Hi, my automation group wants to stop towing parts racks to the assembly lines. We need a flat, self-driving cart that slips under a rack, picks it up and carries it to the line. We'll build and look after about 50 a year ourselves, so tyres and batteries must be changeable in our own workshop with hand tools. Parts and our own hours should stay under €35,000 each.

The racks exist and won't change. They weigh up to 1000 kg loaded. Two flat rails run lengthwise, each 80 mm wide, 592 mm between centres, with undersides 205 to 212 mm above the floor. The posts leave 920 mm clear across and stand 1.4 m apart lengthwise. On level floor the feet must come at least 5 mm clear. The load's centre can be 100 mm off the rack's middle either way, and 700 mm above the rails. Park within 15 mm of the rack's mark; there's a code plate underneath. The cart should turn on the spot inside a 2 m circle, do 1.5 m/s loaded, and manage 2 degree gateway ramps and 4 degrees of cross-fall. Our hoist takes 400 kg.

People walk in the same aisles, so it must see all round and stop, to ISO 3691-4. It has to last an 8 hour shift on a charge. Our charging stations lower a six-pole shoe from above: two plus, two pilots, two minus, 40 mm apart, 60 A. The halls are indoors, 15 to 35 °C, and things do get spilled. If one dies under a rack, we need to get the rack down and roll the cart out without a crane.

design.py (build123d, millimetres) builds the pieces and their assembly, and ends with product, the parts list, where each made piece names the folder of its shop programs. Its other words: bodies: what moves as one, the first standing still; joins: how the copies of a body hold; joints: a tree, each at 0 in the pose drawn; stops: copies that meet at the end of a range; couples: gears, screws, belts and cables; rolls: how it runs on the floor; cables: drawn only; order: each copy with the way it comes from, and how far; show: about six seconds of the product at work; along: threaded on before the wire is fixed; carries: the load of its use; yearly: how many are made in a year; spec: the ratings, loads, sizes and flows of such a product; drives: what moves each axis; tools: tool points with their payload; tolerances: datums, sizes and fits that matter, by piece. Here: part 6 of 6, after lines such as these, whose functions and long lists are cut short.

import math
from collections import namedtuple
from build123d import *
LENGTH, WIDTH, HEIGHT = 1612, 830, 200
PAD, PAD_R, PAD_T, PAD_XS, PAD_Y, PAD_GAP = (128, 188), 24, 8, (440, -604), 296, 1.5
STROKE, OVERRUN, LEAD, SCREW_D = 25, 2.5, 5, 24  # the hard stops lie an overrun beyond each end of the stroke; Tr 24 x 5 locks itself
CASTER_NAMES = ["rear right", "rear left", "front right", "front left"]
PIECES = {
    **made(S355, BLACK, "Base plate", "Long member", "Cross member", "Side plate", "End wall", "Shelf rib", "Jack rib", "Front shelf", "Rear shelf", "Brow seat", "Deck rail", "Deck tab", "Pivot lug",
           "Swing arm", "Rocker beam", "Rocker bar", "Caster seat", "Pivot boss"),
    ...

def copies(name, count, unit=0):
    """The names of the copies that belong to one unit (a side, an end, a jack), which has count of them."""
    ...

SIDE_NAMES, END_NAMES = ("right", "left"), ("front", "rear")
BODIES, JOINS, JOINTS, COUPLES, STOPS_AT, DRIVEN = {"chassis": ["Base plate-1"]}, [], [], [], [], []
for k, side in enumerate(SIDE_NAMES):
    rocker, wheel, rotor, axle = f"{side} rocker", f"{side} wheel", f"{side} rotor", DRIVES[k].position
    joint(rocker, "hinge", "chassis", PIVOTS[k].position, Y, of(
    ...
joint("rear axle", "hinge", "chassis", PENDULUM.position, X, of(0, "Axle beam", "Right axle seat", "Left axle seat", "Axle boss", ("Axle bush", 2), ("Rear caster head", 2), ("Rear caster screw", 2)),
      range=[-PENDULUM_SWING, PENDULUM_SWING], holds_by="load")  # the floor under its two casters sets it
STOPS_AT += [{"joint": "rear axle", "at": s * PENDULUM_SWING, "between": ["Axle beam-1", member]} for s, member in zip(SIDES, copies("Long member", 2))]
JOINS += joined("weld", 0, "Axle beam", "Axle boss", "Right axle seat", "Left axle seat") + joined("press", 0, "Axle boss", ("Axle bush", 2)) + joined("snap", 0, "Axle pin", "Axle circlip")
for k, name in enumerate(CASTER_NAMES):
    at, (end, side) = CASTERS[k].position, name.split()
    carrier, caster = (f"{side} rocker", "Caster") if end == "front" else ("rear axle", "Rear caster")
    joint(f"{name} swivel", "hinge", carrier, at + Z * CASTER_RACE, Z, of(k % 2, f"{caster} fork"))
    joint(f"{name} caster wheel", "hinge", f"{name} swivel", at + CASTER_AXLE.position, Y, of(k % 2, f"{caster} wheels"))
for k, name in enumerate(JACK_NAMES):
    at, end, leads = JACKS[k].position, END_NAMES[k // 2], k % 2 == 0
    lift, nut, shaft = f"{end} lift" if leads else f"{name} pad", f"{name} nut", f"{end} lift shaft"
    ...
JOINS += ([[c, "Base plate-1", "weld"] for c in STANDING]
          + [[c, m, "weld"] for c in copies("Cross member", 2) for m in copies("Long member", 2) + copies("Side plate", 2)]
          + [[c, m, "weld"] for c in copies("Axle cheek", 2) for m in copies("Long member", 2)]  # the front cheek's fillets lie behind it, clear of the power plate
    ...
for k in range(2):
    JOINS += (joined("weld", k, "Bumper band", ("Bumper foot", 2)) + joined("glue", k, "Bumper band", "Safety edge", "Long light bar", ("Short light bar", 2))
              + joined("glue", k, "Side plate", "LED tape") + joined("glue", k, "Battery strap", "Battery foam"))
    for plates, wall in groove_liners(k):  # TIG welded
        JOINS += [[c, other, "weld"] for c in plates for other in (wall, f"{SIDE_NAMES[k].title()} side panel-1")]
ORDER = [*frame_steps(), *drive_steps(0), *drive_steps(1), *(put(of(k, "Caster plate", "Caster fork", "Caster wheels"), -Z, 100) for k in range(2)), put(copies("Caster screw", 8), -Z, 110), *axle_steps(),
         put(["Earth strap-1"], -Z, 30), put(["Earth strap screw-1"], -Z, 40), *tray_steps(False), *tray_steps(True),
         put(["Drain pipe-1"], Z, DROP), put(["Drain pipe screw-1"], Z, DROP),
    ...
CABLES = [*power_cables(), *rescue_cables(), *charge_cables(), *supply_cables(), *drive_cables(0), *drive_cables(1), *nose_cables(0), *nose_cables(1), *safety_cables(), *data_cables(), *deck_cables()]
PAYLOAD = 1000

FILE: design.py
PAD_COPIES = [("Right pad-1", PAD_XS[0], -PAD_Y), ("Left pad-1", PAD_XS[0], PAD_Y), ("Right pad-2", PAD_XS[1], -PAD_Y), ("Left pad-2", PAD_XS[1], PAD_Y)]
LIFTED, LOWERED = ({"front lift": z, "rear lift": z} for z in (STROKE, 0))

product = {
    "name": "Low-profile underride lifting robot, 1000 kg",
    "yearly": 50,
    "pieces": PIECES,
    "bodies": BODIES,
    "joins": JOINS,
    "joints": JOINTS,
    "stops": STOPS_AT,
    "couples": COUPLES,
    "drives": DRIVEN,
    "rolls": {"along": [1, 0, 0], "wheels": [[f"{side} wheel", f"Tyre-{k + 1}"] for k, side in enumerate(SIDE_NAMES)]
              + [[f"{name} caster wheel", wheels] for name, wheels in zip(CASTER_NAMES, copies("Rear caster wheels", 2) + copies("Caster wheels", 2))]},
    "tools": [{"on": name, "at": [x, y, HEIGHT], "payload_kg": PAYLOAD / 4} for name, x, y in PAD_COPIES],
    "carries": [{"on": [name for name, _, _ in PAD_COPIES], "newtons": PAYLOAD * 9.81}],
    "cables": CABLES,
    "order": ORDER,
    "tolerances": {"together": [["Front shelf", "Jack housing"], ["Rear shelf", "Jack housing"]]},  # a shelf's dowel holes are drilled and reamed through those of its jack
    "show": [{"move": {"roll": 500}, "seconds": 1.5}, {"move": LIFTED, "seconds": 3}, {"move": {"roll": 1200}, "seconds": 1.5}, {"move": LOWERED, "seconds": 3}, {"move": {"roll": 1700}, "seconds": 1.5}],
    "spec": {"size": [LENGTH, WIDTH, HEIGHT], "grams": 333000, "volts": 48, "watts": 1400, "run_hours": 8},  # the hours on a charge are an estimate
}
